**Background**

An integrator builds bottle packing cells for a large maker of liquid medicines. Its contract is renewed every year on uptime and bottles packed. People refill cartons beside the cell, so a fence is ruled out. The integrator needs a collaborative arm with a vacuum gripper, and will use the same arm with other tools in later cells. It will take 6,000 a year.

**Goals**

- Take three filled 60 ml glass bottles at once, upright off a conveyor, and lay them flat in a carton. They stand 140 mm apart and are 39 mm across, 78 mm high and at most 150 g each. Their caps may not be touched.
- Carry 5 kg at the tool face, at a reach of 850 mm from the base's axis.
- Return to a taught point within 0.05 mm.
- Turn each joint at 150° a second or more, and base and wrist at least 300° each way.
- Notice contact at the tool. If power fails at rest, the tool may sink 40 mm at most.
- Let a fitter change a failed joint in the cell within an hour, with hand tools.

**Constraints**

- Arm and gripper together weigh 24 kg at most, so that two people can set them up.
- Supply: 48 V DC at up to 20 A, about 200 W on average, with a serial bus from the cell's control box.
- Vacuum: 0.8 bar below ambient, through a 6 mm tube.
- Pedestal: four M8 on a 132 mm circle, and two 8 mm pins on a 120 mm circle.
- Tool face to ISO 9409-1-50-4-M6, with an eight-pole M8 socket that gives 24 V at 1.5 A.
- IP54; ISO 10218-1 and ISO/TS 15066.
- The maker assembles and tests in house and has machining, sheet metal, welding and plastics shops. Regular suppliers cover castings, forgings, extrusions, rubber, springs, gears, heat treatment, coatings and electronics.

# The design

**What five kilograms ask at full stretch**

The worst case is the arm held out level. The links I settle on put the tool face up to 425 + 392 + 141 = 958 mm from the shoulder's axis, so the payload alone asks 5 × 9.81 × 0.958 = 47 N m there. With the arm's own weight I estimate 117 N m, still to be tested. At wrist 1 the face lies up to 141 mm away: 6.9 N m, or about 9 with the wrist's weight. The bottles are light, so they shape the gripper and not the arm.

**Six turning axes**

A four-axis arm of the SCARA kind is stiff and fast, but turns its load only about the vertical and can't lay a bottle down. Six turning axes give every direction, which later tools will need too. Upper arm and forearm are 425 and 392.2 mm between axes, and the wrist adds up to 141.

**Gears without play**

A planetary gear with 3 arc minutes of backlash would let the tool move 0.8 mm at 958 mm. I take hollow 100:1 strain wave units with their own crossed roller bearing; as the rigid spline is the output, they give 101:1. An absolute 19-bit encoder reads each output: one step is 360° / 2¹⁹, or 0.011 mm at full reach.

**Two joint sizes**

Base, shoulder and elbow share a large module, the three wrists a small one.

- Large: a 1.7 N m motor gives 1.7 × 101 × 0.75 = 128.8, so 128 N m all day against 117. The controller allows a peak of 150; the gear bears 140 on average and 204 at peak.
- Small: the motor could give 19 N m, but the gear's average limits it to 14, against 9. The peak is 28.

One size throughout would be simpler. But large gears weigh 1.45 kg against 0.47, so three in the wrist add 2.9 kg at 0.82 m. That is 24 N m more at the shoulder, which then fails. The elbow needs 26 N m for the payload alone, too much for a small module. It takes the large one, though it doesn't need all of it, which saves a third size.

At 180° a second the motors turn at 3,030 rpm and need 36 and 23 V of the 48.

**Holding when power fails**

Six friction brakes held open by coils would draw about 10 W each, a large part of 200 W. Instead, a spring lifts a pin into the path of a three-armed star on the rotor, and a solenoid holds the pin down with 1.5 W.

A rigid stop would overload the gear, so the star is clamped between dry linings and slips. Large: 153 N × 2 faces × 0.4 × 17.75 mm × 101 = 220 N m. Small: 39 N gives 39 N m. With friction down at 0.3 they still hold 165 and 29, and both stay below the gears' momentary limits of 369 and 70. A rubber cushion in the pin's head softens the blow.

The price is free travel: up to a third of a motor turn, or 1.2° at the joint.

**Three wires through every joint**

With all drives in the foot, the leads of wrists 2 and 3 alone would fill over half of wrist 1's 7 mm bore, and twist there. So each joint has its own drive board under its cap, and only 48 V, 0 V and a bus pair run through. They pass a cable tube, 14 mm in bore or 7 in the wrist, that is bonded into the output and runs through the hollow motor shaft. A grommet on the board grips them; at the output they slide in a bush and draw on slack in the next link.

Each board has two channels, with an encoder each. Either can stop the motor and drop the brake.

**Links that part with two screws**

A ring of axial screws would need a flange outside the 114 mm skin, or hands inside a closed housing. I use toothed flanges, 16 teeth with 30° flanks, drawn together by two clamp halves and two tangential screws. M4 at 3 N m gives about 3 / (0.2 × 0.004) = 3.75 kN each. A peg allows one position only. A rubber band covers and seals each of the ten couplings.

**Shapes for 6,000 arms**

- Joint housings are gravity die cast in A356, 36,000 a year in three forms. Rooms have 1.5° draft; seats for gear, rear bearing and stator are bored. The wall round the large gear is only 2 mm, so it is cast thicker and bored to size.
- The elbow bend is cast round a sand core, as no solid core could leave its curve.
- The arm tubes are drawn 6061, 84 × 3.5 and 75 × 4 mm, bonded to turned ends. At 220 N m the upper tube's seat sees 16 MPa, so stiffness sets its size.
- The foot is forged and turned 6061. Clamps and output flanges are 7075, for the thread and tooth loads.
- Caps are moulded PC-ABS on foam gaskets. Brake stars are stamped spring steel; shafts and hubs are turned 42CrMo4.

Motors, gears, bearings, seals, encoders, solenoids, connectors and air fittings are bought.

**Feeling contact at the tool**

Motor current alone hides a light touch behind gear friction. The tool flange therefore hangs on a four-spoked 7075 frame with 16 strain gauges. A board above it reads them and feeds the tool socket.

**Three bottles by their sides**

Caps are barred, and jaws would add moving parts that can pinch a hand. A 20 mm bellows cup takes each bottle by its side and draws it into a hollowed nest. The cup is rated at 11 N; at a friction of 0.3 it holds 3.3 N along an upright bottle that weighs 1.5 N. A 5 mm aluminium carrier bears the three cup sets, under a moulded ABS beam that covers hoses and distributor. A plug and a dowel locate it on the tool face.

The vacuum tube runs outside the arm in rubber clips. It may slide in them, so its loops share their slack.

**Assembly and service**

Each joint is built and run in on the bench: stator, rear bearing and seal, shaft and rotor, gear, output flange with cable tube, brake, encoder plate, board. Then foot, joints and tubes are clamped in order, with the harness threaded at each coupling. Bands, slipped over the links beforehand, then caps, gripper and air tube come last. To change a joint, the fitter takes off its cap, unplugs the harness, rolls back two bands and opens two clamps.

**Check against the brief**

- Three bottles, caps untouched: grip to be tested. The cup's upper edge lies 2 mm over the start of the bottle's shoulder, so it must take the bottle at least that much nearer its foot. Laying in the carton: not shown. The beam stands 38 mm past the outer bottles and only 68 mm above the carton's floor, so I ask the buyer how high its walls are.
- 5 kg: not shown, as the estimate of 117 N m lies only 11 under the 128. The arm's weights must be worked out, and the shoulder's load and heat measured. Little is left for acceleration at full stretch.
- Reach 850 mm: met, 958 at shoulder height.
- 0.05 mm: to be tested.
- 150° a second: met, 180.
- 300° each way: met by the bare arm, 360. Missed with the gripper on, as the outside air tube lacks the slack. The beam also meets the arm: in the pose drawn, wrist 3 is free over no more than 131 + 51 = 182° between the forearm's end and wrist 1's cap. The control box must keep within that slack and clear of the arm; as the wrist's bore can't take the tube, I ask the buyer which turns the bottle cell needs.
- Contact sensing, both standards, IP54: to be tested. The shoulder alone can move the tool at 3 m/s, so the speed allowed beside people must first be worked out from the contact limits of ISO/TS 15066.
- Sinking 40 mm: missed on the estimate. Free travel alone gives about 20 + 11 + 3 = 34 mm from shoulder, elbow and wrist 1 together, and the linings slip further as they catch the arm: with their friction down at 0.3 and that of the gear aside, 20 × 117 / (165 − 117) = 49 mm at the shoulder. The star needs more arms, which shortens both: (34 + 49) × 3 / 40 = 6.2, so at least seven for such worn linings. But at full speed seven arms leave the pin only about 2 ms between two of them. In that time its spring's 1.3 N lifts the 5.5 g of pin and plunger by 0.5 mm, against a star 1 mm thick. How the pin can still catch is to be worked out, and its catch at speed tested.
- Joint changed in an hour: to be tested.
- Uptime and bottles packed: the time of a packing cycle is to be worked out, and the life of gears, harness and air tube tested.
- 24 kg: met on the estimate, 21.5.
- 48 V, 20 A: not shown. Three large joints at their peak would take 3 × 14 = 42 A, so not all joints can peak at once; the control box must plan moves within 20 A, and that planning is still to be written. Serial bus: met, by a pair from the base socket to every board. 200 W average: to be tested.
- Vacuum supply, pedestal and tool face: met, with a 6 mm tube; four M8 on 132 mm, and a hole and a slot for the 8 mm pins on 120; four M6 on 50 mm round a 31.5 mm recess.
- Tool socket: eight poles and 24 V, met. Its supply cuts out above 1.55 A, so a steady 1.5 A is to be tested.

Three more weak spots remain. There are no hard stops, and the arm meets itself when the elbow bends past about 160°, so software must prevent that: both channels must bring the elbow to rest by 140°. The middle of wrist 2 then stands 392 × sin 40° = 252 mm from the upper arm's axis; its cap takes up to 60 of that and the upper arm with its clips 64, so 128 mm are left for a hand. Wrist 3 and the tool reach further: in the pose drawn, a bottle meets the foot by the time the elbow comes to 140°. The limits that keep a hand free there are to be worked out with each tool. The cups share one line without valves, so a missing bottle weakens the grip on the other two and glass may fall; each cup needs a valve that shuts when uncovered. It must stay open while the cup draws in its bottle, so the flow at which it shuts is to be worked out. A stop at speed loads the brake parts hard, which needs a life test.

The model that follows still has stars with three arms, no such valves, and an elbow that may turn 360° each way. It is released only once the stars have enough arms, the sinking is measured, the pin has caught the star at full speed, the valves are fitted and tried with a bottle missing, the limits for the elbow, wrist 3 and the tool are set and the turns and the carton are settled with the buyer.

design.py (build123d, millimetres) builds the pieces and their assembly, and ends with product, the parts list, where each made piece names the folder of its shop programs. Its other words: bodies: what moves as one, the first standing still; joins: how the copies of a body hold; joints: a tree, each at 0 in the pose drawn; stops: copies that meet at the end of a range; couples: gears, screws, belts and cables; followers: pushed along until they touch; springs: their two ends; cables: drawn only; order: each copy with the way it comes from, and how far; show: about six seconds of the product at work; stands: false if it is held, hung or bolted down; mounted: what a wall, door or bench holds; part_of: the larger machine; yearly: how many are made in a year; spec: the ratings, loads, sizes and flows of such a product; drives: what moves each axis; tools: tool points with their payload. Part 1 of 4:

FILE: design.py
"""Six-axis collaborative arm (5 kg, reach 850) with a vacuum tool that lifts three bottles."""

import functools
import math
from collections import defaultdict

from build123d import *


# Axes
SHOULDER_HEIGHT, SHOULDER_OFFSET, UPPER_ARM = 162.5, 137.8, 425
ELBOW_OFFSET, FOREARM = 131.2, 392.2
WRIST_1, WRIST_2, WRIST_3 = 126.7, 99.7, 99.6
POSE = {"base": -35, "shoulder": -27, "elbow": -89, "wrist 1": 31, "wrist 2": -98, "wrist 3": 175}
FOOT_TURN = -93
HOUSING_TURNS = ("base", "shoulder")  # on these the output stands and the housing turns
SHOW = (((-21, -17, 10, 26, 24, 5), 1), ((-21, -7, 22, 48, 24, 5), 0.7), ((69, 9, -1, -49, 8, 56), 1.4), ((69, -8, -14, -79, 8, 56), 0.7), ((69, 9, -1, -49, 8, 56), 0.6), ((0, 0, 0, 0, 0, 0), 1.3))
SWING, SPEED, RATIO, EFFICIENCY = 360, 180, 101, 0.75  # each way; degrees a second; the rigid spline is the output; of the gear

# ISO 4762 screws: pitch, head diameter, clearance hole, key
PITCH = {2: 0.4, 2.5: 0.45, 3: 0.5, 4: 0.7, 5: 0.8, 6: 1, 8: 1.25}
HEAD = {2: 3.8, 2.5: 4.5, 3: 5.5, 4: 7, 5: 8.5, 6: 10, 8: 13}
CLEAR = {2: 2.4, 2.5: 2.9, 3: 3.4, 4: 4.5, 5: 5.5, 6: 6.6, 8: 8.5}
KEY = {2: 1.5, 2.5: 2, 3: 2.5, 4: 3, 6: 5, 8: 6}
EDGE, DRAFT, SLIP, H7 = 0.4, 1.5, 0.04, 0.02  # lead-in chamfer; draft of cast rooms; play on a diameter, and in a bearing's seat
TEETH, FLANK = 16, 30  # couplings: their teeth; the slope of these and of the clamp's flanks
PEG_ANGLE, PEG_BOND, PEG_PLAY = 180 / TEETH, 0.05, 0.3  # the keying peg stands between two teeth; play of its seat, and of the hole that it enters


def tan(degrees):
    return math.tan(math.radians(degrees))


def on_circle(radius, degrees, z=0):
    return radius * math.cos(math.radians(degrees)), radius * math.sin(math.radians(degrees)), z


class Coupling:
    """Toothed coupling under a black band: large, medium, small. Lengths along the axis count from its middle."""

    def __init__(c, k):
        c.name = ("Large", "Medium", "Small")[k]
        c.skin = (57, 47, 38)[k]  # radius over the band
        c.half = (6.5, 5, 4)[k]  # half the band's width
        c.clamp = (55.7, 45.8, 37)[k]  # outer radius of the clamp
        c.clamp_half = c.half - (0.7, 0.5, 0.4)[k]
        c.rim_half = (5, 3.5, 3)[k]  # half its rim between the bevels, which stay clear of the screws' recesses
        c.grip = (0.8, 0.7, 0.55)[k]  # the band is drawn so far into the clamp: it is stretched by 1.5 %
        c.ridge = (47.4, 38.5, 30.9)[k]  # radii of the flanges' ridge, neck and waist
        c.neck = (44.8, 36.3, 29.3)[k]
        c.waist = (46.4, 37.5, 30.1)[k]
        c.ridge_from, c.ridge_to = ((2.9, 3.3), (2.2, 2.5), (1.7, 2))[k]
        c.flank_end = c.ridge_to + (c.ridge - c.neck) * tan(FLANK)
        c.bore = (42.4, 33.5, 27)[k]  # radius in the toothed flange, which takes the pilot
        c.throat = (39, 30.5, 24.3)[k]  # radius in the flange with the cavities
        c.pilot = (1.2, 1, 0.8)[k]  # the cavities run out through it
        c.face = 0.1  # the faces stay apart, so that the flanks carry
        c.apex = (2.1, 1.6, 1.3)[k]  # floor of a cavity
        c.tip = (1.6, 1.2, 0.9)[k]  # tip of a tooth
        c.odd = (3, 2.5, 2)[k]  # one tooth is so much wider, and shows how the coupling is clocked
        c.peg, c.peg_at, c.peg_top = (((2, 6), 44.4, 3.3), ((2, 6), 35.2, 2.8), ((1.5, 4), 28.5, 2))[k]  # set wrong, it holds the flanges further apart than the clamp opens
        c.m, c.screw_long = ((4, 16), (3, 12), (2.5, 10))[k]  # tangential screws, tightened to 3, 1.25 and 0.7 N m
        c.screw_at, c.screw_seat = ((51.1, 7), (42, 5.5), (33.9, 4.5))[k]
        c.sink, c.split = ((9, 2.5), (6.5, 2), (5.3, 1.5))[k]  # recess for a screw's head; gap between the clamp's halves
        c.sink_at = c.screw_at + (c.sink - HEAD[c.m]) / 2 - 0.2  # so that it opens to the outside


LARGE_COUPLING, MEDIUM_COUPLING, SMALL_COUPLING = Coupling(0), Coupling(1), Coupling(2)

# Common to both joint sizes
RING_THICK, RING_SPIGOT = 0.8, (2, 2)  # slide ring between band and housing; wall and length of its spigot in the gear's bore
BAND_PRESS, LIP_PRESS = 0.15, 0.55  # the band's rim and its two sealing lips are drawn so far into what lies on each side of it
LIP_LONG, LIP_ROOT, LIP_TIP, LIP_ROOM = 1.6, 1.1, 0.25, 2.4  # each lip reaches inward over the shoulder's flat; the clamp's corners are bevelled for it
GASKET, GASKET_GAP, GASKET_WIDE = 1.5, 1, 3.2  # closed-cell foam, self-adhesive on the cap's side, squeezed by a third
CAP_WALL, CAP_POST, CAP_WELL, CAP_GRIP, CAP_THREAD, BOSS = 2.2, 3.1, 3.1, 6, 7, 3  # wall; radii of post and well; screw and thread in the boss; its radius
CAP_SPOT, CAP_WASHER = 7, (3.2, 6, 0.5)  # the bosses are spot-faced, so that the posts set the gasket's gap; sealing washer under each screw
STAR_THICK, STAR_ARMS, STAR_TIP, STAR_NOSE, STAR_POINT = 1, 3, 3, 30, 0.5  # an arm ends so wide in a nose, whose flat flanks meet the pin; their angle; radius of its point
LINING_THICK, LINING_GAP, LINING_FRICTION, PLATE_PLAY = 0.8, 0.5, 0.4, 0.06  # a dry lining is bonded to a pressure plate on each side of the star; their room round the hub
BRAKE_AT, BRAKE_STROKE = 90, 2.2
PIN_D, PIN_LONG, PIN_HEAD, PIN_HEAD_HIGH, PIN_DROP = 5, 13.5, 10, 3, 0.7  # released, the head lies PIN_DROP under the star
PIN_CORE, CUSHION_D = 3.5, 8  # the head is a hardened tyre on a rubber cushion of 90 Shore A, which gives 350 N/mm and takes most of the star's blow
CUSHION_KEY, KEY_ENDS = 0.3, (-2, -1)  # a groove in the core and a rib in the tyre key the cushion: their depth, and their ends from the head's top
SPRING_D, SPRING_WIRE, SPRING_FITTED, SPRING_FREE, SPRING_COILS = 4.5, 0.35, 5, 10, 7  # 0.85 N engaged, 1.5 N released
SOLENOID_D, SOLENOID_LONG, SOLENOID_EDGE, SOLENOID_THREAD, SOLENOID_NOSE, SOLENOID_CORE = 13, 16, 1, 6, 6, (6, 9)
SOLENOID_ROD, SOLENOID_OHMS = 2, 64  # the rod only pushes on the pin's core, so the two need not be in line
BRAKE_LEADS, BRAKE_PLUG, BRAKE_SLACK = 4, 16, 4  # from the solenoid's axis to where its leads leave its top, and to their plug; they arch so much higher than they need
SLEEVE_D, SLEEVE_LONG, SLEEVE_SINK, SLEEVE_THREAD, SLEEVE_AT = 6, 18, 0.5, 6.5, (67, 113, 247, 293)
PLATE_THICK, STANDOFF, STANDOFF_STUD, BOARD_THICK, BOARD_HOLE = 2.5, 10, 6, 1.6, 2.7
BOARD_WASHER = (2.7, 6, 0.5)
TRACK_THICK, TRACK_GAP, READER, READER_SCREWS = 2, 0.6, (11.5, 16, 3), (3, 5.5)  # encoder ring, air gap, read head, its screws beyond the ring
RING_HUB, RING_FLAT = (2.5, 3.5), 0.25  # wall and height of the output ring's hub; its set screw bears on a flat
TUBE_BEARING, TUBE_FLANGE, TUBE_SEAL = 4, 0.8, 3  # widths of the cable tube's bearing, of its flange, and of the seal in the rotor hub
GUARD_GAP, GUARD_DROP, GUARD_BEND, GUARD_RELIEF = 1, 0.7, 2.5, 2.5  # tabs of the plate stand between star and wires, and end so far under the star
HEAT_BAR, HEAT_BAR_AT, HEAT_BAR_SCREWS, HEAT_BAR_THREAD = (13, 26, 8), (34, 213), 5, 4.5  # under the large board's bridge: sizes; radius and angle
FLEX_WALL, CORD, CORD_GROOVE = 0.5, 1, (1.3, 0.8)  # O-rings of the gear; groove width and depth
PLUGS = {"Large motor": (3, 3.5, 9), "Small motor": (3, 2, 7), "Encoder": (5, 1.25, 6), "Tool": (4, 1.25, 6)}  # side entry: poles, pitch, depth
UPRIGHT_PLUGS = {"Bus": (2, 1.25, 8), "Brake": (2, 1.5, 8), "Gauge": (4, 1, 5)}  # top entry: poles, pitch, height
PLUG_AMPS = {3.5: 20, 2: 5, 1.5: 2, 1.25: 1.5, 1: 1}  # by pitch
POWER_PLUG, POWER_AMPS, LINK_PITCH, UPRIGHT_THICK = 4.4, 20, 4.2, 3  # 48 V and 0 V each have a round plug beside that of the bus; all three pass the cable tubes
WIRE_D, WIRE_PITCH, WIRE_SLACK = 2, 1.9, 1  # 1.5 mm2 in ETFE; spacing in the harness; each arch over a board begins so far above its plugs
BUS_D, SIGNAL_D, LEAD_D = 1.6, 1.8, 1  # bus pair, encoder and tool cables, brake and gauge leads
GROMMET_RIM, GROMMET_HIGH, GROMMET_LONG, GROMMET_SLIT = 1.5, 1.2, 2.2, 0.4  # it grips the harness on the board, and nothing else does as far as the next board
BUSH_WALL, BUSH_FLANGE, BUSH_LONG, BUSH_PRESS = 0.5, 0.8, 3, 0.04  # at the cable tube's other end the wires slide and turn in an open bush
HARNESS_SAG = 5.5  # they hang so far below the straight way through each side port, which gives 10 of spare length where two turns ask for 1
SEAL_LEAD = (1.3, 2.6)  # height and length of the ramp that opens the shaft seal's lip, to ISO 6194-1
SPRUNG = 0.2  # disc springs, seal lips, grommets, gap pads and suction cups are drawn so far into what they press on
PLUG_HIGH, BEND_TIMES = 4, 3.15  # a wire bends at so many diameters
ROTOR_OVER, ROTOR_GAP, HUB_FLANGE = 2, 0.6, 1.2  # magnets beyond the stack; air gap; the rotor's shoulder


class JointSize:
    """Joint module, large or small. z is its axis and points to the cap, x is the axis of its side port."""

    def __init__(j, k):
        j.name, j.c = (("Large", LARGE_COUPLING), ("Small", SMALL_COUPLING))[k]
        j.end = (-62, -46.5)[k]  # the band's side at the output
        j.face = j.end + RING_THICK  # the housing's
        j.mid = j.end - j.c.half
        j.port = (SHOULDER_OFFSET, WRIST_2)[k] + j.mid  # middle of the coupling at the side port
        j.radius = (58, 39)[k]  # at the cap
        j.blend = (8, 8)[k]
        j.rim, j.slant = ((35, 21), (24.5, 20))[k]  # the rim's height on the axis, and its slope
        j.top, j.tilt = ((63, 8), (54, 2))[k]  # the same of the cap's top
        j.cap_inset, j.cap_round, j.lip = ((5, 15, 4), (3.5, 13, 3))[k]
        j.cap_circle = (51, 32.7)[k]
        j.pad = (None, (16, 31))[k]  # width and top of the raised pad on the cap's tall side
        j.cap_screws = (((48, 16, 44), (-48, 16, 44), (143, 35, 15), (-143, 35, 15)), ((45, 16, 31), (-45, 16, 31), (180, 40, 7)))[k]  # angle, length, top of the boss
        j.room = (54, 35.2)[k]  # radius under the cap
        j.channel = ((46, 20, -7), (28.5, 12, -5))[k]  # cable way into the port: floor, half width, bottom
        # Hat-type strain wave gear on a crossed roller bearing
        j.size, j.gear_average, j.gear_peak, j.gear_shock = ((25, 140, 204, 369), (14, 14, 36, 70))[k]  # N m; the last in an emergency stop
        j.gear = (55, 35)[k]  # outside and screw circles as the SHG-25 (110, 102, 77) and the SHG-14 (70, 64, 44)
        j.seat, j.ring_face, j.out_face = ((-23, -50, -56), (-18.5, -38.5, -42.5))[k]
        j.race, j.roller = ((42.5, 3.5), (26.5, 2.5))[k]
        j.flex, j.flex_flange = ((31.5, 3), (17.7, 2.5))[k]
        j.pilot, j.pilot_long = ((33, 4), (19, 3))[k]
        j.m, j.gear_count, j.out_count = ((4, 12, 16), (3, 8, 8))[k]
        j.gear_circle, j.gear_screw = ((51, 35), (32, 25))[k]
        j.out_circle, j.out_screw, j.out_seat = ((38.5, 12, -60.3), (22, 8, -45))[k]
        j.out_floor = j.out_seat - j.m - 0.2
        # Motor shaft in two ball bearings
        j.bearing, j.journal, j.bearing_seat, j.bearing_wide, j.inner_ring = (("6805", 12.5, 18.5, 7, 14.4), ("6802", 7.5, 12, 5, 8.95))[k]
        j.front = (-57, -42.5)[k]
        j.preload_spring, j.preload = (((36.6, 20.4, 0.5, 1.3), 0.95), ((23.7, 14.3, 0.4, 0.9), 0.65))[k]  # behind the front bearing: outside, bore, thickness, free height; fitted height
        j.cam_seat, j.cam_flat, j.collar, j.collar_from = ((13.5, 12.7, 15, -39), (8.2, 7.6, 10, -30))[k]
        j.seal, j.seal_wide, j.hub = ((20, 5, 24), (13, 4, 16))[k]
        j.shaft_bore, j.hub_seat, j.press = ((9.5, 11.5, 0.05), (5.75, 7, 0.045))[k]  # the hub is pressed on, ground bore on ground seat
        j.tube, j.tube_bore, j.tube_stock = ((8.5, 7, 9), (5, 3.5, 5.25))[k]  # the journal for seal and bearing; the tube as drawn
        j.tube_bearing, j.tube_bearing_seat, j.tube_flange = (("F6703", 11.5, 12.25), ("F6700", 7.5, 8.25))[k]
        j.tube_seat = j.tube - 0.25
        # Frameless motor
        j.stator, j.stack, j.winding, j.air_gap, j.rotor_bore, j.stator_rim = ((42.5, 16, 5.5, 31.5, 25.5, 2.2), (25, 8, 4, 17.5, 13, 1.6))[k]
        j.stack_from, j.web = ((-9.5, -17), (-7, -12))[k]  # the stator's shoulder; the floor under its windings
        j.slots, j.poles = 18, 20
        j.shaft_end = j.stack_from + j.stack
        j.torque, j.amps, j.peak = ((1.7, 15, 150), (0.25, 3.4, 28))[k]  # the motor's N m all day and its current (36 V and 23 V at full speed); the controller's limit at the joint
        j.rated = min(math.floor(j.torque * RATIO * EFFICIENCY), j.gear_average)
        j.peak_amps = math.ceil(j.amps * j.peak / (j.torque * RATIO * EFFICIENCY) - 0.1)
        # Brake, encoders and board
        j.star = j.stack_from + j.stack + j.winding + 1.5
        j.shelf = j.star - 5
        j.star_seat, j.star_shoulder, j.star_root, j.star_tip = ((15, 23, 20, 45.5), (10, 12, 14, 27))[k]
        j.star_arm, j.star_round = ((8.5, 10), (5, 5))[k]  # stopped from full speed, with the clutch slipping, an arm takes 430 N at 850 MPa, or 180 N at 450 MPa
        j.pressure_plate, j.pressure_thick, j.hub_flat = ((24, 1.5, 14), (16.5, 1, 9.2))[k]  # two flats on the hub key both plates
        j.clip_groove, j.clip_thick, j.clip_wide = ((14.3, 1.5, 3.5), (9.5, 1.2, 2.6))[k]  # DIN 471
        # 153 N and 39 N, on the level part of the springs' curves, so that wear asks for no setting: the joints slip at 220 and 39 N m, and at 165 and 29 with a friction of 0.3
        j.friction_spring, j.fitted = (((46.5, 30.5, 0.6, 1.5), 0.85), ((31.7, 20.4, 0.35, 0.9), 0.55))[k]
        j.clutch = LINING_THICK + j.pressure_thick
        j.brake_circle, j.solenoid_circle, j.sleeve_circle = ((47, 46.5, 50), (29, 28.5, 31.2))[k]
        j.track, j.track_seat = ((24.5, 13.5), (14.5, 8.5))[k]
        j.plate = j.shelf - SLEEVE_SINK + SLEEVE_LONG
        j.motor_track = j.plate - READER[2] - TRACK_GAP - TRACK_THICK
        j.out_track = j.plate + PLATE_THICK + READER[2] + TRACK_GAP
        j.plate_disc, j.plate_edge, j.plate_lobe, j.guard_wide = ((41, 53.8, 4.2, 16), (27.5, 35, 4.3, 8))[k]
        j.board = j.plate + PLATE_THICK + STANDOFF
        j.board_radius = (45, 28.5)[k]
        j.standoff_circle, j.standoff_at = ((36, (30, 150, 270)), (23, (60, 180, 300)))[k]
        j.motor_at, j.motor_reader_at, j.out_reader_at = ((180, 232, 335), (145, 215, 270))[k]
        j.set_screw_at = (172, 205)[k]  # toward the low side of the rim
        j.riser, j.mouth = ((51.2, 41.5), (32.5, 26))[k]  # radii where the wires rise and are plugged in
        j.lead = (2, 1.4)[k]  # motor leads of 1.5 and 0.35 mm2

    def outside(j, z):
        return j.c.skin + (j.radius - j.c.skin) * (z - j.end) / (j.rim - j.end)


LARGE, SMALL = JointSize(0), JointSize(1)
LONG_PORT = WRIST_1 + SMALL.mid  # wrist 2 has a longer side port
WIRE_BEND = BEND_TIMES * WIRE_D

# Foot: it takes the cell's four M8 bolts on a 132 circle, and two 8 mm pins
FOOT_RADIUS, FOOT_RIM = 74.5, 13
FOOT_BORE, FOOT_ROOF = 52, 68  # room for the wires
BUNG_SEAT, BUNG_HIGH, BUNG_FLOOR, BUNG_RIM, BUNG_BEAD = 53, 6.5, 2, 3, 0.5  # a rubber bung closes it underneath
FOOT_MID = SHOULDER_HEIGHT + LARGE.mid
BOLT_CIRCLE, BOLT_SEAT, BOLT_SINK, POCKET_FLOOR, POCKET_ROOT, POCKET_OPEN = 66, 10, 13.5, 17, 8.5, 100
FOOT_PINS, FOOT_PIN, FOOT_SLOT, FOOT_PIN_CIRCLE, FOOT_PIN_DEEP = (45, 135), 8, 10, 60, 9  # a hole, and a slot that points at it
INLET_AT, INLET_HIGH, INLET_FACE, INLET_SPOT, INLET_THREAD = 225, 34, 65, 36, 20  # base connector at the back, with room for its box spanner

# Tubes and elbow
UPPER_TUBE, UPPER_RIM, UPPER_FLARE = 42, 3, 16
UPPER_BORE, BEND_WALL = 38.5, 4.5
UPPER_LONG = UPPER_ARM - 2 * LARGE.port
BEND_PORT, BEND_BULGE = 64, 3
BEND_MID = ELBOW_OFFSET + LARGE.mid
FORE_TUBE, FORE_RIM, FORE_FLARE, FORE_END, FLARE_ROUND = 37.5, 9, 8, 3, 5
FORE_LONG = FOREARM - BEND_PORT - SMALL.port
FORE_BORE, FORE_SPIGOT, FORE_SPIGOT_WALL = 33.5, 18, 3
TUBE_STEP, TUBE_WEB, TUBE_SHORT, BOND_GAP = 0.6, 2.5, 0.2, 0.05  # the ends are bonded on turned seats, in a jig that clocks their teeth

# Tool flange to ISO 9409-1-50-4-M6, with its force sensor; z = 0 is the tool face
TOOL_MID = WRIST_3 + SMALL.mid
FLANGE_RADIUS, FLANGE_THICK, FLANGE_RECESS, FLANGE_RECESS_DEEP, FLANGE_CIRCLE, FLANGE_PIN = 31.5, 12.6, 15.75, 6, 25, 6
FLANGE_GROOVE, FLANGE_CORD_BORE, FLANGE_CORD = (30.8, 8, 10), 61, 1.5  # radius, from, to; its O-ring
SHELL_RADIUS, SHELL_FRONT, SHELL_BORE, SHELL_EDGE = 37.5, 6.5, 32, 1.5
SHELL_SEAM, SEAM_WIDE, SEAM_DEEP = 2, 0.5, 0.3  # fine groove below the band
WEB_FROM, WEB_TO, WEB_HOLE, ROOM_TO, LEAD_HOLE, LEAD_CIRCLE = 22.6, 26.6, 11.5, 41, 7, 18  # the gauges' plugs pass the web
FLANGE_THREAD, FLANGE_PIN_DEEP, HUB_THREAD = 8.5, 6, 6
HUB_PIN, HUB_PIN_AT, HUB_PIN_DEEP = (3, 8), 9.3, 4.5  # a dowel takes the torque from flange to sensor
SENSOR_RING, SENSOR_THICK, SENSOR_HUB, SENSOR_PILOT, SENSOR_RELIEF = (22, SHELL_BORE - SLIP), 6, 12, (4, 2), 0.5  # the housing's bore centres it
SPOKES, SPOKE, SPOKE_ROUND = (45, 135, 225, 315), 5, 1.6
FLEXURE, FLEXURE_SLOT, FLEXURE_ARC = 1.2, 2, 44  # each spoke ends on a thin strip, so that it bends most at the hub
RING_PIN_AT, RING_PIN_PROUD = 270, 3.5  # a second dowel clocks the sensor in the housing
SENSOR_FROM = WEB_FROM - SENSOR_THICK
RING_SCREWS, HUB_SCREWS, GAUGE_CIRCLE, GAUGE = (28.5, 22.5), 7.5, 15, (3.6, 3, 0.3)
TOOL_BOARD_RADIUS, TOOL_STANDOFF, TOOL_STANDOFF_CIRCLE, TOOL_STANDOFF_AT, TOOL_MOUTH = 23.5, 5, 19, (10, 170, 270), 18.5
SERVICE_LOOP, TOOL_LINK = (14.7, 16.5), -9  # half the sizes of the harness's loose turn above the board; where it is plugged in
GAUGE_RISER, GAUGE_NOTCH, GAUGE_PLUG_AT = 20, 2, 12.5  # the gauges' leads rise through notches in the board's edge and arch over to their plugs
TOOL_BOARD = WEB_TO + TOOL_STANDOFF
SOCKET_HIGH, SOCKET_FLAT, SOCKET_FLAT_WIDE, SOCKET_THREAD = TOOL_BOARD + BOARD_THICK + PLUG_HIGH / 2, 36, 12, 8  # M8 socket, 8 poles

# Vacuum tool: x along the beam, y down the bottles
TOOL_TURN = -90  # the tool socket points along the beam, to the far side, so that a plug has room
CUP_PITCH, CUP_Y = 140, 93
CUPS = (-CUP_PITCH, 0, CUP_PITCH)
BEAM_LONG, BEAM_TOP, BEAM_BOTTOM, BEAM_DEEP, BEAM_WALL = 396, 50, 80, 48, 2.5
BEAM_DRAFT = 1
BEAM_SHOULDER, BEAM_ROUND, SLOT_WIDE, SLOT_LONG = 11, 4, 13, 37
BEAM_SCREWS, BEAM_BOSS, INSERT = (15, 67.5), 4.5, (5, 8)  # beside each cup; boss radius; M4 insert
CARRIER_THICK, SHEET, DOWEL_LONG, DOWEL_PRESS = 5, 3, 10, 0.03  # carrier; cup plates; the carrier's dowel
CUP_PLATE = -CARRIER_THICK - SHEET
CENTRING_HIGH, CENTRING_SHANK = 4, 12  # a plug in the carrier enters the flange's 31.5 H7 recess
CARRIER_INSET, CARRIER_ROUND = 2.8, 3  # it lies in the beam's mouth
NEST_WIDE, NEST_HIGH, NEST_DEEP, NEST_WALL, NEST_SCREWS, NEST_MOUTH = 42, 31, 32, 2, (13, 7), 11
NEST_BOSS, NEST_PILOT, NEST_PILOT_DEEP, CUP_PLATE_TOP = 2.8, 2.3, 13, 61
BOTTLE_RADIUS, BOTTLE_HIGH, BOTTLE_FOOT, BOTTLE_Z, LID_RADIUS, LID_HIGH = 19.5, 78, 132, -54, 14, 14
BOTTLE_SHOULDER, BOTTLE_NECK, GLASS = 48, 10.5, 2.5
LID_GROOVES, LID_GROOVE = (4, 7, 10), (1.2, 0.3)
STEM_D, STEM_COLLAR, STEM_FROM, STEM_TO, STEM_BORE = 8, 11, -17, 16, 4.2
STEM_THREAD, STEM_RELIEF = 6, (3.3, 2)  # M5 at both ends; radius and width of the thread's relief
CUP_D, CUP_LONG, CUP_WALL = 20, 21, 1.5  # suction cup in each nest
ELBOW_AXIS, ELBOW_REACH, ELBOW_D = 12, 18.5, 10.5
MANIFOLD_X, MANIFOLD, HOSE_Y, HOSE_Z, FEED_Z = -52, (24, 13, 35), 60, (STEM_TO + ELBOW_AXIS, 16), 22
MANIFOLD_SCREWS, MANIFOLD_THREAD = 7, 8
AIR_D, HOSE_D = 6, 4
CLIP_WIDE, CLIP_THICK, CLIP_GRIP = 17, 7, 0.3  # the clip is drawn so far into its tube
CLIP_SLIT, CLIP_EYE, CLIP_SCREW = 2, 10, 17.5  # the air tube's eye and the screw lie so far beyond the tube
CLIP_PLAY, CLIP_WASHER = 1, (4.3, 9, 0.8)  # the air tube slides in the eye, and so shares its slack between the loops
CLIP_LUG = (22, 22, 32)  # across, beyond the tube, along it
UPPER_CLIPS, FORE_CLIPS = ((46, 276), (228, 276)), ((27, 265), (236, 265))  # along the tube, and round it
AIR_RISE = ((-55, -78, 3), (-62, -70, 40), (-80, -38, 105))  # the air tube comes up beside the foot, and loops round shoulder, elbow and wrist
AIR_SHOULDER = ((-36, 57, -35), (15, 68, -10), (72, 65, 6))
AIR_ELBOW = (((68, -64, 7), (15, -87, 8), (-49, -107, -10)), ((-88, -73, -40), (-92, -23, -85), (-75, 25, -117), (-54, 67, -134)))
AIR_WRIST = ((10, 46, -12), (-32, 36, -30), (-71, 19, -50), (-92, 3, -72))
AIR_TOOL = ((-62, -35, 90), (-58, -32, 55), (-54, -22, 29), (-52, 3, 18))  # it keeps clear of the tool socket
BASE_SOCKET, TOOL_SOCKET = (INLET_THREAD, 14, 24, 4, 20, 20, 4), (SOCKET_THREAD, 8, 10, 3, 8, 10, 8)  # thread and its length, hexagon and its height, barrel and its end, poles
SOCKET_CAP = (10.5, 7.5, 1.5, 2.5)  # it closes the tool socket, which the vacuum tool doesn't use: diameter, length, floor, radius of its crown


# ---------------------------------------------------------------- shared features

UP = (Align.CENTER, Align.CENTER, Align.MIN)
DOWN = (Align.CENTER, Align.CENTER, Align.MAX)
SIDEWAYS = Location(Plane(origin=(0, 0, 0), x_dir=(0, 0, 1), z_dir=(1, 0, 0)))
FLIP = Rot(180, 0, 0)


def half_section(points):
    """Half section through (radius, z) points, to be revolved about z."""
    return Face(Wire.make_polygon([(r, 0, z) for r, z in points]))


def band_of(inner, outer, low, high):
    return half_section([(inner, low), (outer, low), (outer, high), (inner, high)])


def shifted(points, by=0, way=1):
    return [(r, by + way * z) for r, z in points]


def circle_of(radius, count, start=0):
    return [on_circle(radius, start + 360 * k / count)[:2] for k in range(count)]


def rounded(corners):
    """Flat outline through (x, y, corner radius) points."""
    face = Face(Wire.make_polygon([(x, y, 0) for x, y, _ in corners]))
    for x, y, radius in corners:
        if radius:
            face = face.fillet_2d(radius, [face.vertices().sort_by_distance((x, y, 0))[0]])
    return face if face.normal_at().Z > 0 else -face


def drilled_depth(m, deep):
    return deep + 2 * PITCH[m]


@functools.cache
def tapped(m, deep):
    """Blind thread down from z = 0, with the tap drill's hole under it."""
    core, end = (m - PITCH[m]) / 2, drilled_depth(m, deep)
    return Solid.revolve(half_section([(0, 0), (m / 2, 0), (m / 2, -deep), (core, -deep), (core, -end), (0, -end - core / tan(70))]), 360, Axis.Z)


def flange_outline(c):
    """From the face of a coupling flange over its ridge and the clamp's flank to its neck."""
    return [(c.waist, c.face), (c.ridge, c.ridge_from), (c.ridge, c.ridge_to), (c.neck, c.flank_end), (c.neck, c.half)]


def wedge(c, odd, low, high):
    """A tooth or a cavity from z = low to high, seen along x: both share these flanks."""
    wide = lambda z: odd / 2 + (z + c.apex) / tan(FLANK)
    corners = [(wide(high), high), (-wide(high), high), (-wide(low), low), (wide(low), low)]
    return Face(Wire.make_polygon([(c.throat - 3, y, z) for y, z in dict.fromkeys(corners)]))


def wedges(c, low, high):
    return [Rot(0, 0, 360 * k / TEETH) * Solid.extrude(wedge(c, 0 if k else c.odd, low, high), (c.ridge - c.throat + 4, 0, 0)) for k in range(TEETH)]


def peg_foot(c):
    return c.peg_top - c.peg[1]


@functools.cache
def toothed_flange(c):
    """Its piece lies on the +z side."""
    with BuildPart() as flange:
        add(wedges(c, -c.tip, c.face))
        revolve(band_of(c.bore, c.waist, -c.tip, c.face), Axis.Z, mode=Mode.INTERSECT)
        revolve(half_section([(c.bore, c.face), *flange_outline(c), (c.bore, c.half)]), Axis.Z)
        with Locations(on_circle(c.peg_at, PEG_ANGLE)):
            Cylinder((c.peg[0] + PEG_PLAY) / 2, c.peg_top + PEG_PLAY, align=UP, mode=Mode.SUBTRACT)
    return flange.part


def pilot_outline(c):
    """The cavity flange from the top of its pilot to its neck; its piece lies on the -z side."""
    pilot = c.bore - 0.1
    return [(pilot - EDGE, c.pilot), (pilot, c.pilot - EDGE), (pilot, -c.face), *shifted(flange_outline(c), way=-1)]


@functools.cache
def cavity_flange(c):
    with BuildPart() as flange:
        revolve(half_section([(c.throat, c.pilot), *pilot_outline(c), (c.throat, -c.half)]), Axis.Z)
        add(wedges(c, -c.apex, c.pilot + 0.1), mode=Mode.SUBTRACT)
        with Locations(on_circle(c.peg_at, PEG_ANGLE)):
            Cylinder((c.peg[0] + PEG_BOND) / 2, -peg_foot(c), align=DOWN, mode=Mode.SUBTRACT)
    return flange.part


# ---------------------------------------------------------------- clamps and bands


def clamp_groove(c):
    """Half of the clamp's inside, from its middle to its side: it bears on the flank alone."""
    roof, lip, play = c.ridge + 0.3, c.neck + 0.4, 0.3
    on_flank = lambda r: c.ridge_to + (c.ridge - r) * tan(FLANK)
    return [(c.waist + play, 0.1), (roof, on_flank(roof) - 0.8), (roof, on_flank(roof)), (lip, on_flank(lip)), (lip, c.clamp_half)]


def clamp_bevel(c):
    return [(c.clamp - LIP_ROOM, c.clamp_half), (c.clamp, c.rim_half)]


@functools.cache
def clamp_half(c, threaded):
    side = [*clamp_groove(c), *clamp_bevel(c)]
    with BuildPart() as half:
        revolve(half_section([*side, *shifted(side, way=-1)[::-1]]), Axis.Z, 180)
        split(bisect_by=Plane.XZ.offset(-c.split / 2), keep=Keep.BOTTOM)
        with BuildSketch(Plane.XZ):
            with Locations((c.screw_at, 0), (-c.screw_at, 0)):
                Circle((c.m if threaded else CLEAR[c.m]) / 2)
        extrude(amount=-c.clamp, mode=Mode.SUBTRACT)
        with BuildSketch(Plane.XZ.offset(-c.screw_long + c.screw_seat if threaded else -c.screw_seat)):
            with Locations((c.sink_at, 0), (-c.sink_at, 0)):
                Circle(c.sink / 2)
        extrude(amount=-c.clamp, mode=Mode.SUBTRACT)
    return half.part


def make_large_clamp_half():
    return clamp_half(LARGE_COUPLING, False)


def make_large_clamp_nut():
    return clamp_half(LARGE_COUPLING, True)


def make_medium_clamp_half():
    return clamp_half(MEDIUM_COUPLING, False)


def make_medium_clamp_nut():
    return clamp_half(MEDIUM_COUPLING, True)


def make_small_clamp_half():
    return clamp_half(SMALL_COUPLING, False)


def make_small_clamp_nut():
    return clamp_half(SMALL_COUPLING, True)


@functools.cache
def band(c):
    """It spans the clamp from shoulder to shoulder, and a flared lip at each end follows the width of that gap."""
    bore, rim, tip = c.clamp - c.grip, c.half + BAND_PRESS, c.half + LIP_PRESS
    end = [(c.skin, rim), (c.clamp, rim), (bore - LIP_LONG, tip), (bore - LIP_LONG, tip - LIP_TIP), (bore, rim - LIP_ROOT)]
    with BuildPart() as ring:
        revolve(half_section([*end, *shifted(end, way=-1)[::-1]]), Axis.Z)
        fillet(ring.edges().filter_by(GeomType.CIRCLE).group_by(SortBy.RADIUS)[-1], 0.3)
    return ring.part


def make_large_band():
    return band(LARGE_COUPLING)


def make_medium_band():
    return band(MEDIUM_COUPLING)


def make_small_band():
    return band(SMALL_COUPLING)


def slide_ring_outline(j):
    """From the end of its spigot to its rim."""
    spigot, top = j.gear - SLIP, RING_THICK + RING_SPIGOT[1]
    return [(spigot - 0.3, top), (spigot, top - 0.3), (spigot, RING_THICK), (j.c.skin, RING_THICK), (j.c.skin, 0)]


@functools.cache
def slide_ring(j):
    outline, bore = slide_ring_outline(j), j.gear - RING_SPIGOT[0]
    with BuildPart() as ring:
        revolve(half_section([*outline, (bore, 0), (bore, outline[0][1])]), Axis.Z)
    return ring.part


def make_large_slide_ring():
    return slide_ring(LARGE)


def make_small_slide_ring():
    return slide_ring(SMALL)


# ---------------------------------------------------------------- housings, caps and gaskets


def slanted(z, slope):
    return Plane(origin=(0, 0, z), x_dir=(1, 0, tan(slope)), z_dir=(-tan(slope), 0, 1))


def rim_plane(j, above=0):
    return slanted(j.rim, j.slant).offset(above)


def oval(plane, slope, radius, shift=0):
    """Where a cylinder about z meets a slanted plane."""
    centre = plane.origin + plane.x_dir * (shift - plane.origin.X) / plane.x_dir.X
    return Face(Wire([Edge.make_ellipse(radius / math.cos(math.radians(slope)), radius, Plane(centre, plane.x_dir, plane.z_dir))]))


@functools.cache
def housing_skin(j, port, stock=0):
    """Barrel and side port with their blend, cut off at the port and, with that much stock, at output and rim."""
    low, high = j.end - j.blend, 2 * j.rim + 2 * j.blend
    with BuildPart() as skin:
        revolve(half_section([(0, low), (-j.outside(low), low), (-j.outside(high), high), (0, high)]), Axis.Z)
        with Locations(SIDEWAYS):
            Cylinder(j.c.skin, port + j.blend, align=UP)
        fillet(skin.edges().filter_by(GeomType.BSPLINE), j.blend)
        split(bisect_by=Plane.XY.offset(j.face - stock))
        split(bisect_by=Plane.YZ.offset(port - j.c.half), keep=Keep.BOTTOM)
        split(bisect_by=rim_plane(j, stock), keep=Keep.BOTTOM)
    return skin.part


@functools.cache
def cap_room(j):
    """The cast room under the cap, round the bosses of the cap's screws, which have a millimetre of stock."""
    high = 2 * j.rim + 10
    with BuildPart() as room:
        revolve(half_section([(0, j.shelf), (-j.room, j.shelf), (-j.room - (high - j.shelf) * tan(DRAFT), high), (0, high)]), Axis.Z)
        for angle, _, top in j.cap_screws:
            with BuildSketch(Plane.XY.offset(j.shelf)):
                with Locations(Rot(0, 0, angle) * Pos(j.cap_circle + 5, 0)):
                    SlotCenterToCenter(10, 2 * (BOSS + (top + 1 - j.shelf) * tan(DRAFT)))
            extrude(amount=top + 1 - j.shelf, taper=DRAFT, mode=Mode.SUBTRACT)
    return room.part


@functools.cache
def port_room(j, port):
    """The cast room in the side port, and the cable way from it to the board."""
    floor, wide, bottom = j.channel
    mouth, start = j.c.throat - 1, port + 5
    with BuildPart() as room:
        with BuildSketch(Plane.YZ.offset(start)):
            Circle(mouth)
        extrude(amount=-start, taper=DRAFT)
        Cylinder(j.radius + 0.4, 4 * j.radius, rotation=(0, 0, 180), mode=Mode.SUBTRACT)
        with BuildSketch(Plane.YZ.offset(j.radius + 2)) as way:
            with Locations((0, bottom)):
                Rectangle(2 * wide, math.sqrt((mouth - 2) ** 2 - wide**2) - bottom, align=(Align.CENTER, Align.MIN))
            fillet(way.vertices(), 4)
        extrude(amount=floor - j.radius - 2, taper=DRAFT)
    return room.part


def gear_side(j):
    """What is turned from the output end, from the mouth to the bore behind the bearing."""
    seal_from, shoulder, bore = j.seat - j.seal_wide - 1, j.seat + j.bearing_wide, j.bearing_seat + H7 / 2
    return [(j.gear + EDGE, j.face), (j.gear, j.face + EDGE), (j.gear, j.seat), (j.hub, j.seat), (j.hub, seal_from), (j.seal + EDGE, seal_from), (j.seal, seal_from + EDGE),
            (j.seal, j.seat - 1), (bore + EDGE, j.seat - 1), (bore, j.seat - 1 + EDGE), (bore, shoulder), (j.bearing_seat - 1.5, shoulder), (j.bearing_seat - 1.5, shoulder + 1.5)]


def motor_side(j):
    """The stator's seat, from the shelf down to the web."""
    seat, winding, hub_top = j.stator + SLIP / 2, j.stator - j.stator_rim + 0.8, j.seat + j.bearing_wide + 1.5
    hub = [(j.hub + (hub_top - j.web) * tan(10), j.web), (j.hub, hub_top)] if hub_top > j.web else []
    return [(seat + EDGE, j.shelf), (seat, j.shelf - EDGE), (seat, j.stack_from), (winding, j.stack_from), (winding, j.web), *hub]


def gear_screws(j):
    return circle_of(j.gear_circle, j.gear_count, 180 / j.gear_count)


def gear_thread(j):
    return j.gear_screw - (j.seat - j.ring_face) + 2 * PITCH[j.m]


def pin_floor(j):
    return j.star - PIN_DROP - PIN_HEAD_HIGH - PIN_LONG - SPRING_FITTED


@functools.cache
def housing(j, port):
    with BuildPart() as case:
        add(housing_skin(j, port))
        add(cap_room(j), mode=Mode.SUBTRACT)
        add(port_room(j, port), mode=Mode.SUBTRACT)
        with Locations(Pos(port, 0, 0) * SIDEWAYS):
            add(cavity_flange(j.c))
        revolve(half_section([(0, j.face), *gear_side(j), *motor_side(j)[::-1], (0, j.shelf)]), Axis.Z, mode=Mode.SUBTRACT)
        with Locations(*[Pos(x, y, j.seat) * FLIP for x, y in gear_screws(j)]):
            add(tapped(j.m, gear_thread(j)), mode=Mode.SUBTRACT)
        with Locations(*[on_circle(j.sleeve_circle, a, j.shelf - SLEEVE_SINK) for a in SLEEVE_AT]):
            Cylinder(SLEEVE_D / 2 + 0.25, 1, align=UP, mode=Mode.SUBTRACT)
            add(tapped(3, SLEEVE_THREAD), mode=Mode.SUBTRACT)
        with Locations(*[on_circle(j.cap_circle, a, top) for a, _, top in j.cap_screws]):
            Cylinder(CAP_SPOT / 2, j.rim, align=UP, mode=Mode.SUBTRACT)
            add(tapped(3, CAP_THREAD), mode=Mode.SUBTRACT)
        with Locations(on_circle(j.brake_circle, BRAKE_AT, pin_floor(j))):
            Cylinder(PIN_D / 2, j.star - pin_floor(j), align=UP, mode=Mode.SUBTRACT)
    return case.part


def make_large_housing():
    return housing(LARGE, LARGE.port)


def make_small_housing():
    return housing(SMALL, SMALL.port)


def make_long_housing():
    return housing(SMALL, LONG_PORT)


def rim_shift(j):
    """The barrel widens as it rises, so its slanted rim lies this far toward the port."""
    return j.outside(j.rim + j.radius * tan(j.slant)) - j.radius


@functools.cache
def cap_dome(j, wall=0):
    """The cap's outside; with a wall, the room in it."""
    base = oval(rim_plane(j, GASKET_GAP), j.slant, j.radius + 0.2 - wall, rim_shift(j))
    top = oval(slanted(j.top - wall, j.tilt), j.tilt, j.radius - j.cap_inset - 0.9 * wall)
    with BuildPart() as dome:
        loft([base, top], ruled=True)
        fillet(dome.faces().filter_by(GeomType.PLANE).sort_by(Axis.Z)[-1].edges(), j.cap_round - wall)
    return dome.part


def cap_seat(screw):
    _, long, boss = screw
    return boss + long - CAP_GRIP


@functools.cache
def cap_outside(j):
    lip = [oval(rim_plane(j, GASKET_GAP + rise), j.slant, j.radius + proud, rim_shift(j)) for rise, proud in ((0, 1.3), (j.lip - 1, 1.25), (j.lip, -1.5))]
    with BuildPart() as outside:
        if j.pad:
            wide, top = j.pad
            revolve(half_section([(0, 0), (j.radius, 0), (j.radius - top * tan(1), top), (0, top)]), Axis.Z)
            with BuildSketch():
                Rectangle(2 * j.radius, wide, align=(Align.MAX, Align.CENTER))
            extrude(amount=top, taper=1, mode=Mode.INTERSECT)
            split(bisect_by=rim_plane(j, GASKET_GAP + 1))
        loft(lip, ruled=True)
        add(cap_dome(j))
    return outside.part


def cap_wells(j):
    """Recesses for the screw heads, open toward the outside."""
    wells = []
    for screw in j.cap_screws:
        with BuildPart() as well:
            with BuildSketch(Plane.XY.offset(cap_seat(screw))):
                with Locations(Rot(0, 0, screw[0]) * Pos(j.cap_circle + 5, 0)):
                    SlotCenterToCenter(10, 2 * CAP_WELL)
            extrude(amount=25, taper=-2)
        wells.append(well.part)
    return wells


def cap_posts(j):
    """Posts that stand on the housing's bosses, each with a cup round its well and a rib to the wall."""
    posts = []
    for screw in j.cap_screws:
        angle, _, boss = screw
        with BuildPart() as post:
            with BuildSketch(Plane.XY.offset(cap_seat(screw) - 1.8)):
                with Locations(Rot(0, 0, angle) * Pos(j.cap_circle + 5, 0)):
                    SlotCenterToCenter(10, 2 * CAP_WELL + 3)
            extrude(amount=25, taper=-2)
            with BuildSketch(Plane.XY.offset(boss)):
                with Locations(Rot(0, 0, angle) * Pos(j.cap_circle + 5, 0)):
                    Rectangle(7, 1.3)
            extrude(amount=cap_seat(screw) - boss, taper=-0.6)
            add(cap_dome(j, CAP_WALL / 2), mode=Mode.INTERSECT)
            with Locations(Rot(0, 0, angle) * Pos(j.cap_circle, 0, boss)):
                Cone(CAP_POST - 0.35, CAP_POST - 0.35 + (cap_seat(screw) - boss) * tan(0.6), cap_seat(screw) - boss, align=UP)
        posts.append(post.part)
    return posts


def cap_holes(j):
    return [Solid.make_cone(CLEAR[3] / 2, CLEAR[3] / 2 + (cap_seat(s) - s[2]) * tan(0.6), cap_seat(s) - s[2], Plane(on_circle(j.cap_circle, s[0], s[2]))) for s in j.cap_screws]


@functools.cache
def cap(j):
    with BuildPart() as lid:
        add(cap_outside(j))
        add(cap_dome(j, CAP_WALL), mode=Mode.SUBTRACT)
        add(cap_posts(j))
        add(cap_wells(j), mode=Mode.SUBTRACT)
        add(cap_holes(j), mode=Mode.SUBTRACT)
    return lid.part


def make_large_cap():
    return cap(LARGE)


def make_small_cap():
    return cap(SMALL)


def gasket_radii(j):
    """Long and short radius of the outside and of the hole."""
    return [(r / math.cos(math.radians(j.slant)), r) for r in (j.radius + 0.7, j.radius + 0.7 - GASKET_WIDE)]


@functools.cache
def gasket(j):
    outer, inner = gasket_radii(j)
    with BuildPart() as seal:
        with BuildSketch():
            Ellipse(*outer)
            Ellipse(*inner, mode=Mode.SUBTRACT)
        extrude(amount=GASKET)
    return seal.part


def make_large_gasket():
    return gasket(LARGE)


def make_small_gasket():
    return gasket(SMALL)


# ---------------------------------------------------------------- inside the joints


def output_back(j):
    """The output flange from its neck over the pilot and the bearing's seat to the bore."""
    pilot, top, hub, floor = j.pilot - SLIP / 2, j.out_face + j.pilot_long, j.bearing_seat + 2.5, j.front - j.preload
    hub_top, bore = j.front + j.bearing_wide - 0.5, j.bearing_seat + H7 / 2
    return [(j.c.neck, j.out_face - EDGE), (j.c.neck - EDGE, j.out_face), (pilot, j.out_face), (pilot, top - EDGE), (pilot - EDGE, top), (hub, top), (hub, hub_top),
            (bore + EDGE, hub_top), (bore, hub_top - EDGE), (bore, floor), (j.tube_seat + 0.1, floor), (j.tube_seat, floor - 0.3)]


def pilot_groove(j):
    """Floor and ends of the O-ring's groove in the pilot: it keeps the grease from the screw holes."""
    start = j.out_face + 0.6
    return j.pilot - CORD_GROOVE[1], start, start + CORD_GROOVE[0]


def output_screws(j):
    return circle_of(j.out_circle, j.out_count, 180 / j.out_count)


@functools.cache
def output_flange(j):
    with BuildPart() as flange:
        revolve(half_section([(j.tube_seat, j.out_floor), (j.c.bore, j.out_floor), (j.c.bore, j.end), (j.c.neck, j.end), *output_back(j)]), Axis.Z)
        floor, low, high = pilot_groove(j)
        revolve(band_of(floor, j.pilot, low, high), Axis.Z, mode=Mode.SUBTRACT)
        with Locations((0, 0, j.mid)):
            add(toothed_flange(j.c))
        with Locations(*[Pos(x, y, j.out_floor) * FLIP for x, y in output_screws(j)]):
            CounterBoreHole(CLEAR[j.m] / 2, HEAD[j.m] / 2 + 0.25, j.out_seat - j.out_floor, j.out_face - j.out_floor)
    return flange.part


def make_large_output_flange():
    return output_flange(LARGE)


def make_small_output_flange():
    return output_flange(SMALL)


def shaft_outline(j):
    """From the gear's end: front journal, seat of the wave generator, the seal's collar and its lead-in, rear journal, seat of the rotor hub."""
    journal, cam, step, hub = j.journal + 0.005, j.cam_seat - SLIP / 2, j.collar - SEAL_LEAD[0], j.hub_seat + j.press / 2
    front, rear, end = j.front + j.bearing_wide, j.seat + j.bearing_wide, j.shaft_end
    return [(journal - EDGE, j.front), (journal, j.front + EDGE), (journal, front), (cam - 0.2, front), (cam, front + 0.2), (cam, j.collar_from), (j.collar - EDGE, j.collar_from),
            (j.collar, j.collar_from + 1), (j.collar, j.seat - SEAL_LEAD[1]), (step, j.seat), (journal, j.seat), (journal, rear - 0.6), (hub, rear - 0.2), (hub, end - 1), (hub - 0.3, end)]


@functools.cache
def motor_shaft(j):
    outline = shaft_outline(j)
    with BuildPart() as shaft:
        revolve(half_section([(j.shaft_bore, j.front), *outline, (j.shaft_bore, outline[-1][1])]), Axis.Z)
        with Locations((j.cam_flat - SLIP / 2, 0, j.collar_from)):  # the flat that drives the wave generator
            Box(5, 2 * j.collar, j.collar_from - j.front, align=(Align.MIN, Align.CENTER, Align.MAX), mode=Mode.SUBTRACT)
    return shaft.part


def make_large_motor_shaft():
    return motor_shaft(LARGE)


def make_small_motor_shaft():
    return motor_shaft(SMALL)


def clip_at(j):
    return j.star + STAR_THICK + j.clutch + j.fitted


def hub_outline(j):
    """From the rear bearing up: nose, the rotor's shoulder and seat, the seats of brake star and encoder ring."""
    foot, seat_from, seat_to = j.seat + j.bearing_wide, j.stack_from - ROTOR_OVER, j.shaft_end + ROTOR_OVER
    nose, rotor, shoulder, star, ring = j.inner_ring, j.rotor_bore - SLIP / 2, j.star_shoulder, j.star_seat - SLIP, j.track_seat - SLIP / 2
    plate, top = j.star - j.clutch, j.motor_track + TRACK_THICK
    return [(nose, foot), (nose, seat_from - HUB_FLANGE), (j.rotor_bore + 1.5, seat_from - HUB_FLANGE), (j.rotor_bore + 1.5, seat_from), (rotor, seat_from), (rotor, seat_to - EDGE),
            (rotor - EDGE, seat_to), (shoulder, seat_to), (shoulder, plate), (star, plate), (star, j.motor_track - EDGE), (star - EDGE, j.motor_track), (ring, j.motor_track),
            (ring, top - 0.3), (ring - 0.3, top)]

@functools.cache
def rotor_hub(j):
    outline = hub_outline(j)
    foot, top = outline[0][1], outline[-1][1]
    with BuildPart() as hub:
        revolve(half_section([(j.hub_seat, foot + 0.3), (j.hub_seat + 0.3, foot), *outline, (j.hub_seat + 0.3, top), (j.hub_seat, top - 0.3)]), Axis.Z)
        revolve(band_of(j.clip_groove, j.star_seat, clip_at(j) - 0.1, clip_at(j) + j.clip_thick), Axis.Z, mode=Mode.SUBTRACT)
        with Locations((0, 0, j.star - j.clutch)):
            with PolarLocations(j.hub_flat - SLIP / 2, 2):  # the flats for the pressure plates
                Box(j.star_seat, 2 * j.star_seat, top - foot, align=(Align.MIN, Align.CENTER, Align.MIN), mode=Mode.SUBTRACT)
    return hub.part


def make_large_rotor_hub():
    return rotor_hub(LARGE)


def make_small_rotor_hub():
    return rotor_hub(SMALL)


def guide_outline(j):
    """The cable tube: bonded into the output flange at one end; at the other it has the journal for seal and bearing, and the output encoder's ring."""
    seat, journal, shoulder, top = j.tube_seat - SLIP / 2, j.tube - H7 / 2, j.front - j.preload, j.out_track + TRACK_THICK + RING_HUB[1]
    return [(seat - 0.3, j.out_floor), (seat, j.out_floor + 0.6), (seat, shoulder), (j.tube_stock, shoulder), (j.tube_stock, j.shaft_end - 3), (journal, j.shaft_end - 2),
            (journal, j.out_track - 0.6), (journal - 0.1, j.out_track), (seat, j.out_track), (seat, top - 0.3), (seat - 0.3, top)]


@functools.cache
def cable_tube(j):
    outline = guide_outline(j)
    top = outline[-1][1]
    with BuildPart() as tube:
        revolve(half_section([(j.tube_bore, j.out_floor + 0.3), (j.tube_bore + 0.3, j.out_floor), *outline, (j.tube_bore + 0.3, top), (j.tube_bore, top - 0.3)]), Axis.Z)
        with Locations((j.tube_seat - RING_FLAT, 0, top)):  # the flat for the ring's set screw
            Box(1, 2 * j.tube, RING_HUB[1], align=(Align.MIN, Align.CENTER, Align.MAX), mode=Mode.SUBTRACT)
    return tube.part


def make_large_cable_tube():
    return cable_tube(LARGE)


def make_small_cable_tube():
    return cable_tube(SMALL)


@functools.cache
def grommet(j):
    """Slit, so that it goes onto a finished harness; its slot grips the three wires. It stands on z = 0."""
    plug, rim = j.tube_bore + SPRUNG, j.tube_bore + GROMMET_RIM
    with BuildPart() as ring:
        revolve(half_section([(0, -GROMMET_LONG), (plug - 0.3, -GROMMET_LONG), (plug, 0.3 - GROMMET_LONG), (plug, 0), (rim, 0), (rim, GROMMET_HIGH), (0, GROMMET_HIGH)]), Axis.Z)
        with BuildSketch():
            SlotCenterToCenter(2 * WIRE_PITCH, WIRE_D, rotation=90)
            Rectangle(rim, GROMMET_SLIT, align=(Align.MIN, Align.CENTER))
        extrude(amount=GROMMET_LONG, both=True, mode=Mode.SUBTRACT)
    return ring.part


def make_large_grommet():
    return grommet(LARGE)


def make_small_grommet():
    return grommet(SMALL)


@functools.cache
def brake_star(j):
    apex = j.star_tip + STAR_POINT / math.sin(math.radians(STAR_NOSE)) - STAR_POINT
    nose = apex - STAR_TIP / 2 / tan(STAR_NOSE)
    foot = STAR_TIP + (j.star_arm - STAR_TIP) * nose / (nose - j.star_root)
    with BuildPart() as star:
        with BuildSketch() as blank:
            with PolarLocations(0, STAR_ARMS, BRAKE_AT + 180 / STAR_ARMS):
                add(rounded([(0, -foot / 2, 0), (nose, -STAR_TIP / 2, 1), (apex, 0, STAR_POINT), (nose, STAR_TIP / 2, 1), (0, foot / 2, 0)]))
            Circle(j.star_root)
            fillet([v for v in blank.vertices() if Vector(v).length < j.star_root + 1 and v.distance_to((j.star_root, 0)) > 0.1], j.star_round)
            Circle(j.star_seat, mode=Mode.SUBTRACT)
        extrude(amount=STAR_THICK)
    return star.part


def make_large_brake_star():
    return brake_star(LARGE)


def make_small_brake_star():
    return brake_star(SMALL)


@functools.cache
def pressure_plate(j):
    with BuildPart() as plate:
        with BuildSketch(mode=Mode.PRIVATE) as bore:
            Circle(j.star_seat + PLATE_PLAY)
            Rectangle(2 * (j.hub_flat + PLATE_PLAY), 2 * j.pressure_plate, mode=Mode.INTERSECT)
        with BuildSketch():
            Circle(j.pressure_plate)
            add(bore.sketch, mode=Mode.SUBTRACT)
        extrude(amount=j.pressure_thick)
    return plate.part


def make_large_pressure_plate():
    return pressure_plate(LARGE)


def make_small_pressure_plate():
    return pressure_plate(SMALL)


def key_band(d):
    return band_of(d / 2 - CUSHION_KEY, d / 2, *KEY_ENDS)


def pin_outline():
    shank, core, neck = (PIN_D - SLIP) / 2, PIN_CORE / 2, -PIN_HEAD_HIGH
    return [(shank - 0.3, neck - PIN_LONG), (shank, neck - PIN_LONG + 0.3), (shank, neck), (core, neck), (core, -0.2), (core - 0.2, 0)]


@functools.cache
def make_brake_pin():
    outline = pin_outline()
    with BuildPart() as pin:
        revolve(half_section([(0, outline[0][1]), *outline, (0, 0)]), Axis.Z)
        revolve(key_band(PIN_CORE), Axis.Z, mode=Mode.SUBTRACT)
    return pin.part


@functools.cache
def make_brake_cushion():
    with BuildPart() as cushion:
        revolve(band_of(PIN_CORE / 2 - CUSHION_KEY, CUSHION_D / 2, -PIN_HEAD_HIGH, 0), Axis.Z)
        add([make_brake_pin(), make_brake_tyre()], mode=Mode.SUBTRACT)
    return cushion.part


def tyre_outline():
    return [(PIN_HEAD / 2 - 0.3, 0), (PIN_HEAD / 2, -0.3), (PIN_HEAD / 2, -PIN_HEAD_HIGH)]


@functools.cache
def make_brake_tyre():
    with BuildPart() as tyre:
        revolve(half_section([(CUSHION_D / 2, 0), *tyre_outline(), (CUSHION_D / 2, -PIN_HEAD_HIGH)]), Axis.Z)
        revolve(key_band(CUSHION_D), Axis.Z)
    return tyre.part


@functools.cache
def make_brake_spring():
    return make_ring(SPRING_D / 2 - SPRING_WIRE, SPRING_D / 2, SPRING_FITTED)


def reader_screws(j, angle):
    return [(Rot(0, 0, angle) * Pos(j.track + READER_SCREWS[0], side * READER_SCREWS[1])).position for side in (-1, 1)]


HEAT_BAR_PLACE = Rot(0, 0, HEAT_BAR_AT[1]) * Pos(HEAT_BAR_AT[0], 0)
HEAT_BAR_HOLES = [(0, side * HEAT_BAR_SCREWS) for side in (-1, 1)]


@functools.cache
def make_heat_bar():
    with BuildPart() as bar:
        Box(*HEAT_BAR, align=UP)
        with Locations(*[Pos(x, y) * FLIP for x, y in HEAT_BAR_HOLES]):
            add(tapped(3, HEAT_BAR_THREAD), mode=Mode.SUBTRACT)
    return bar.part


def plate_holes(j):
    """Punched holes and tapped holes of the mounting plate, each as x, y, diameter."""
    screws = [on_circle(j.sleeve_circle, a)[:2] for a in SLEEVE_AT] + [tuple((HEAT_BAR_PLACE * Pos(x, y)).position)[:2] for x, y in HEAT_BAR_HOLES if j is LARGE]
    punched = [(*on_circle(j.solenoid_circle, BRAKE_AT)[:2], SOLENOID_THREAD + 0.1), *[(x, y, CLEAR[3]) for x, y in screws]]
    threads = [(*on_circle(j.standoff_circle, a)[:2], 2.5) for a in j.standoff_at] + [(p.X, p.Y, 2) for a in (j.motor_reader_at, j.out_reader_at) for p in reader_screws(j, a)]
    return punched, threads


def guards(j):
    """Angles of the two tabs, the radius at which their bends begin, and the length of their legs."""
    return (0, j.motor_at), j.star_tip + GUARD_GAP - GUARD_BEND, j.plate - GUARD_BEND - j.star + GUARD_DROP


@functools.cache
def plate_outline(j, tab=0):
    """The plate as far as the bends, or with so much of each tab, laid flat."""
    angles, root, _ = guards(j)
    with BuildSketch() as blank:
        Rectangle(2 * (on_circle(j.sleeve_circle, SLEEVE_AT[0])[0] + j.plate_lobe), 2 * j.plate_edge + 2)
        Circle(j.plate_edge, mode=Mode.INTERSECT)
        Circle(j.plate_disc)
        fillet([v for v in blank.vertices() if abs(v.Y) > 1], 2)
        for angle in angles:
            with Locations(Rot(0, 0, angle) * Pos(root - 0.5, 0)):
                Rectangle(j.guard_wide, j.guard_wide + 2 * GUARD_RELIEF, align=(Align.MIN, Align.CENTER), mode=Mode.SUBTRACT)
            with Locations(Rot(0, 0, angle)):
                Rectangle(root + tab, j.guard_wide, align=(Align.MIN, Align.CENTER))
    return blank.face()


@functools.cache
def guard(j):
    _, root, leg = guards(j)
    with BuildPart() as tab:
        with BuildSketch(Plane.XZ.shift_origin((root, 0, -GUARD_BEND))):
            Circle(GUARD_BEND + PLATE_THICK)
            Circle(GUARD_BEND, mode=Mode.SUBTRACT)
            Rectangle(leg, leg, align=(Align.MIN, Align.MIN), mode=Mode.INTERSECT)
            with Locations((GUARD_BEND, 0)):
                Rectangle(PLATE_THICK, leg, align=(Align.MIN, Align.MAX))
        extrude(amount=j.guard_wide / 2, both=True)
    return tab.part


@functools.cache
def mounting_plate(j):
    punched, threads = plate_holes(j)
    with BuildPart() as plate:
        with BuildSketch():
            add(plate_outline(j))
            for x, y, d in [(0, 0, 2 * j.tube_bearing_seat + H7), *punched, *threads]:
                with Locations((x, y)):
                    Circle(d / 2, mode=Mode.SUBTRACT)
        extrude(amount=PLATE_THICK)
        with Locations(*[Rot(0, 0, angle) for angle in guards(j)[0]]):
            add(guard(j))
    return plate.part


def make_large_mounting_plate():
    return mounting_plate(LARGE)


def make_small_mounting_plate():
    return mounting_plate(SMALL)


def link_plugs(name, x, side, y=0):
    """The three plugs of a harness; 48 V lies toward side * y. The board has a pin for it and a socket for 0 V, so the two can't be swapped."""
    return {f"{name} {kind.lower()}": (kind, Pos(x, y + k * side * LINK_PITCH)) for kind, k in (("Plus", 1), ("Bus", 0), ("Minus", -1))}


def board_plugs(j):
    """Kind and place of each connector on a drive board; the mouth of one with side entry lies at the origin and faces +x."""
    outward = lambda angle, radius=j.mouth: Rot(0, 0, angle) * Pos(radius, 0)
    return {**link_plugs("port", j.riser - 2 * WIRE_BEND, -1), **link_plugs("tube", -2 * WIRE_BEND, 1), "motor": (f"{j.name} motor", outward(j.motor_at)),
            "motor encoder": ("Encoder", outward(j.motor_reader_at)), "output encoder": ("Encoder", outward(j.out_reader_at)),
            "brake": ("Brake", outward(BRAKE_AT, j.solenoid_circle - BRAKE_PLUG) * Rot(0, 0, 90))}
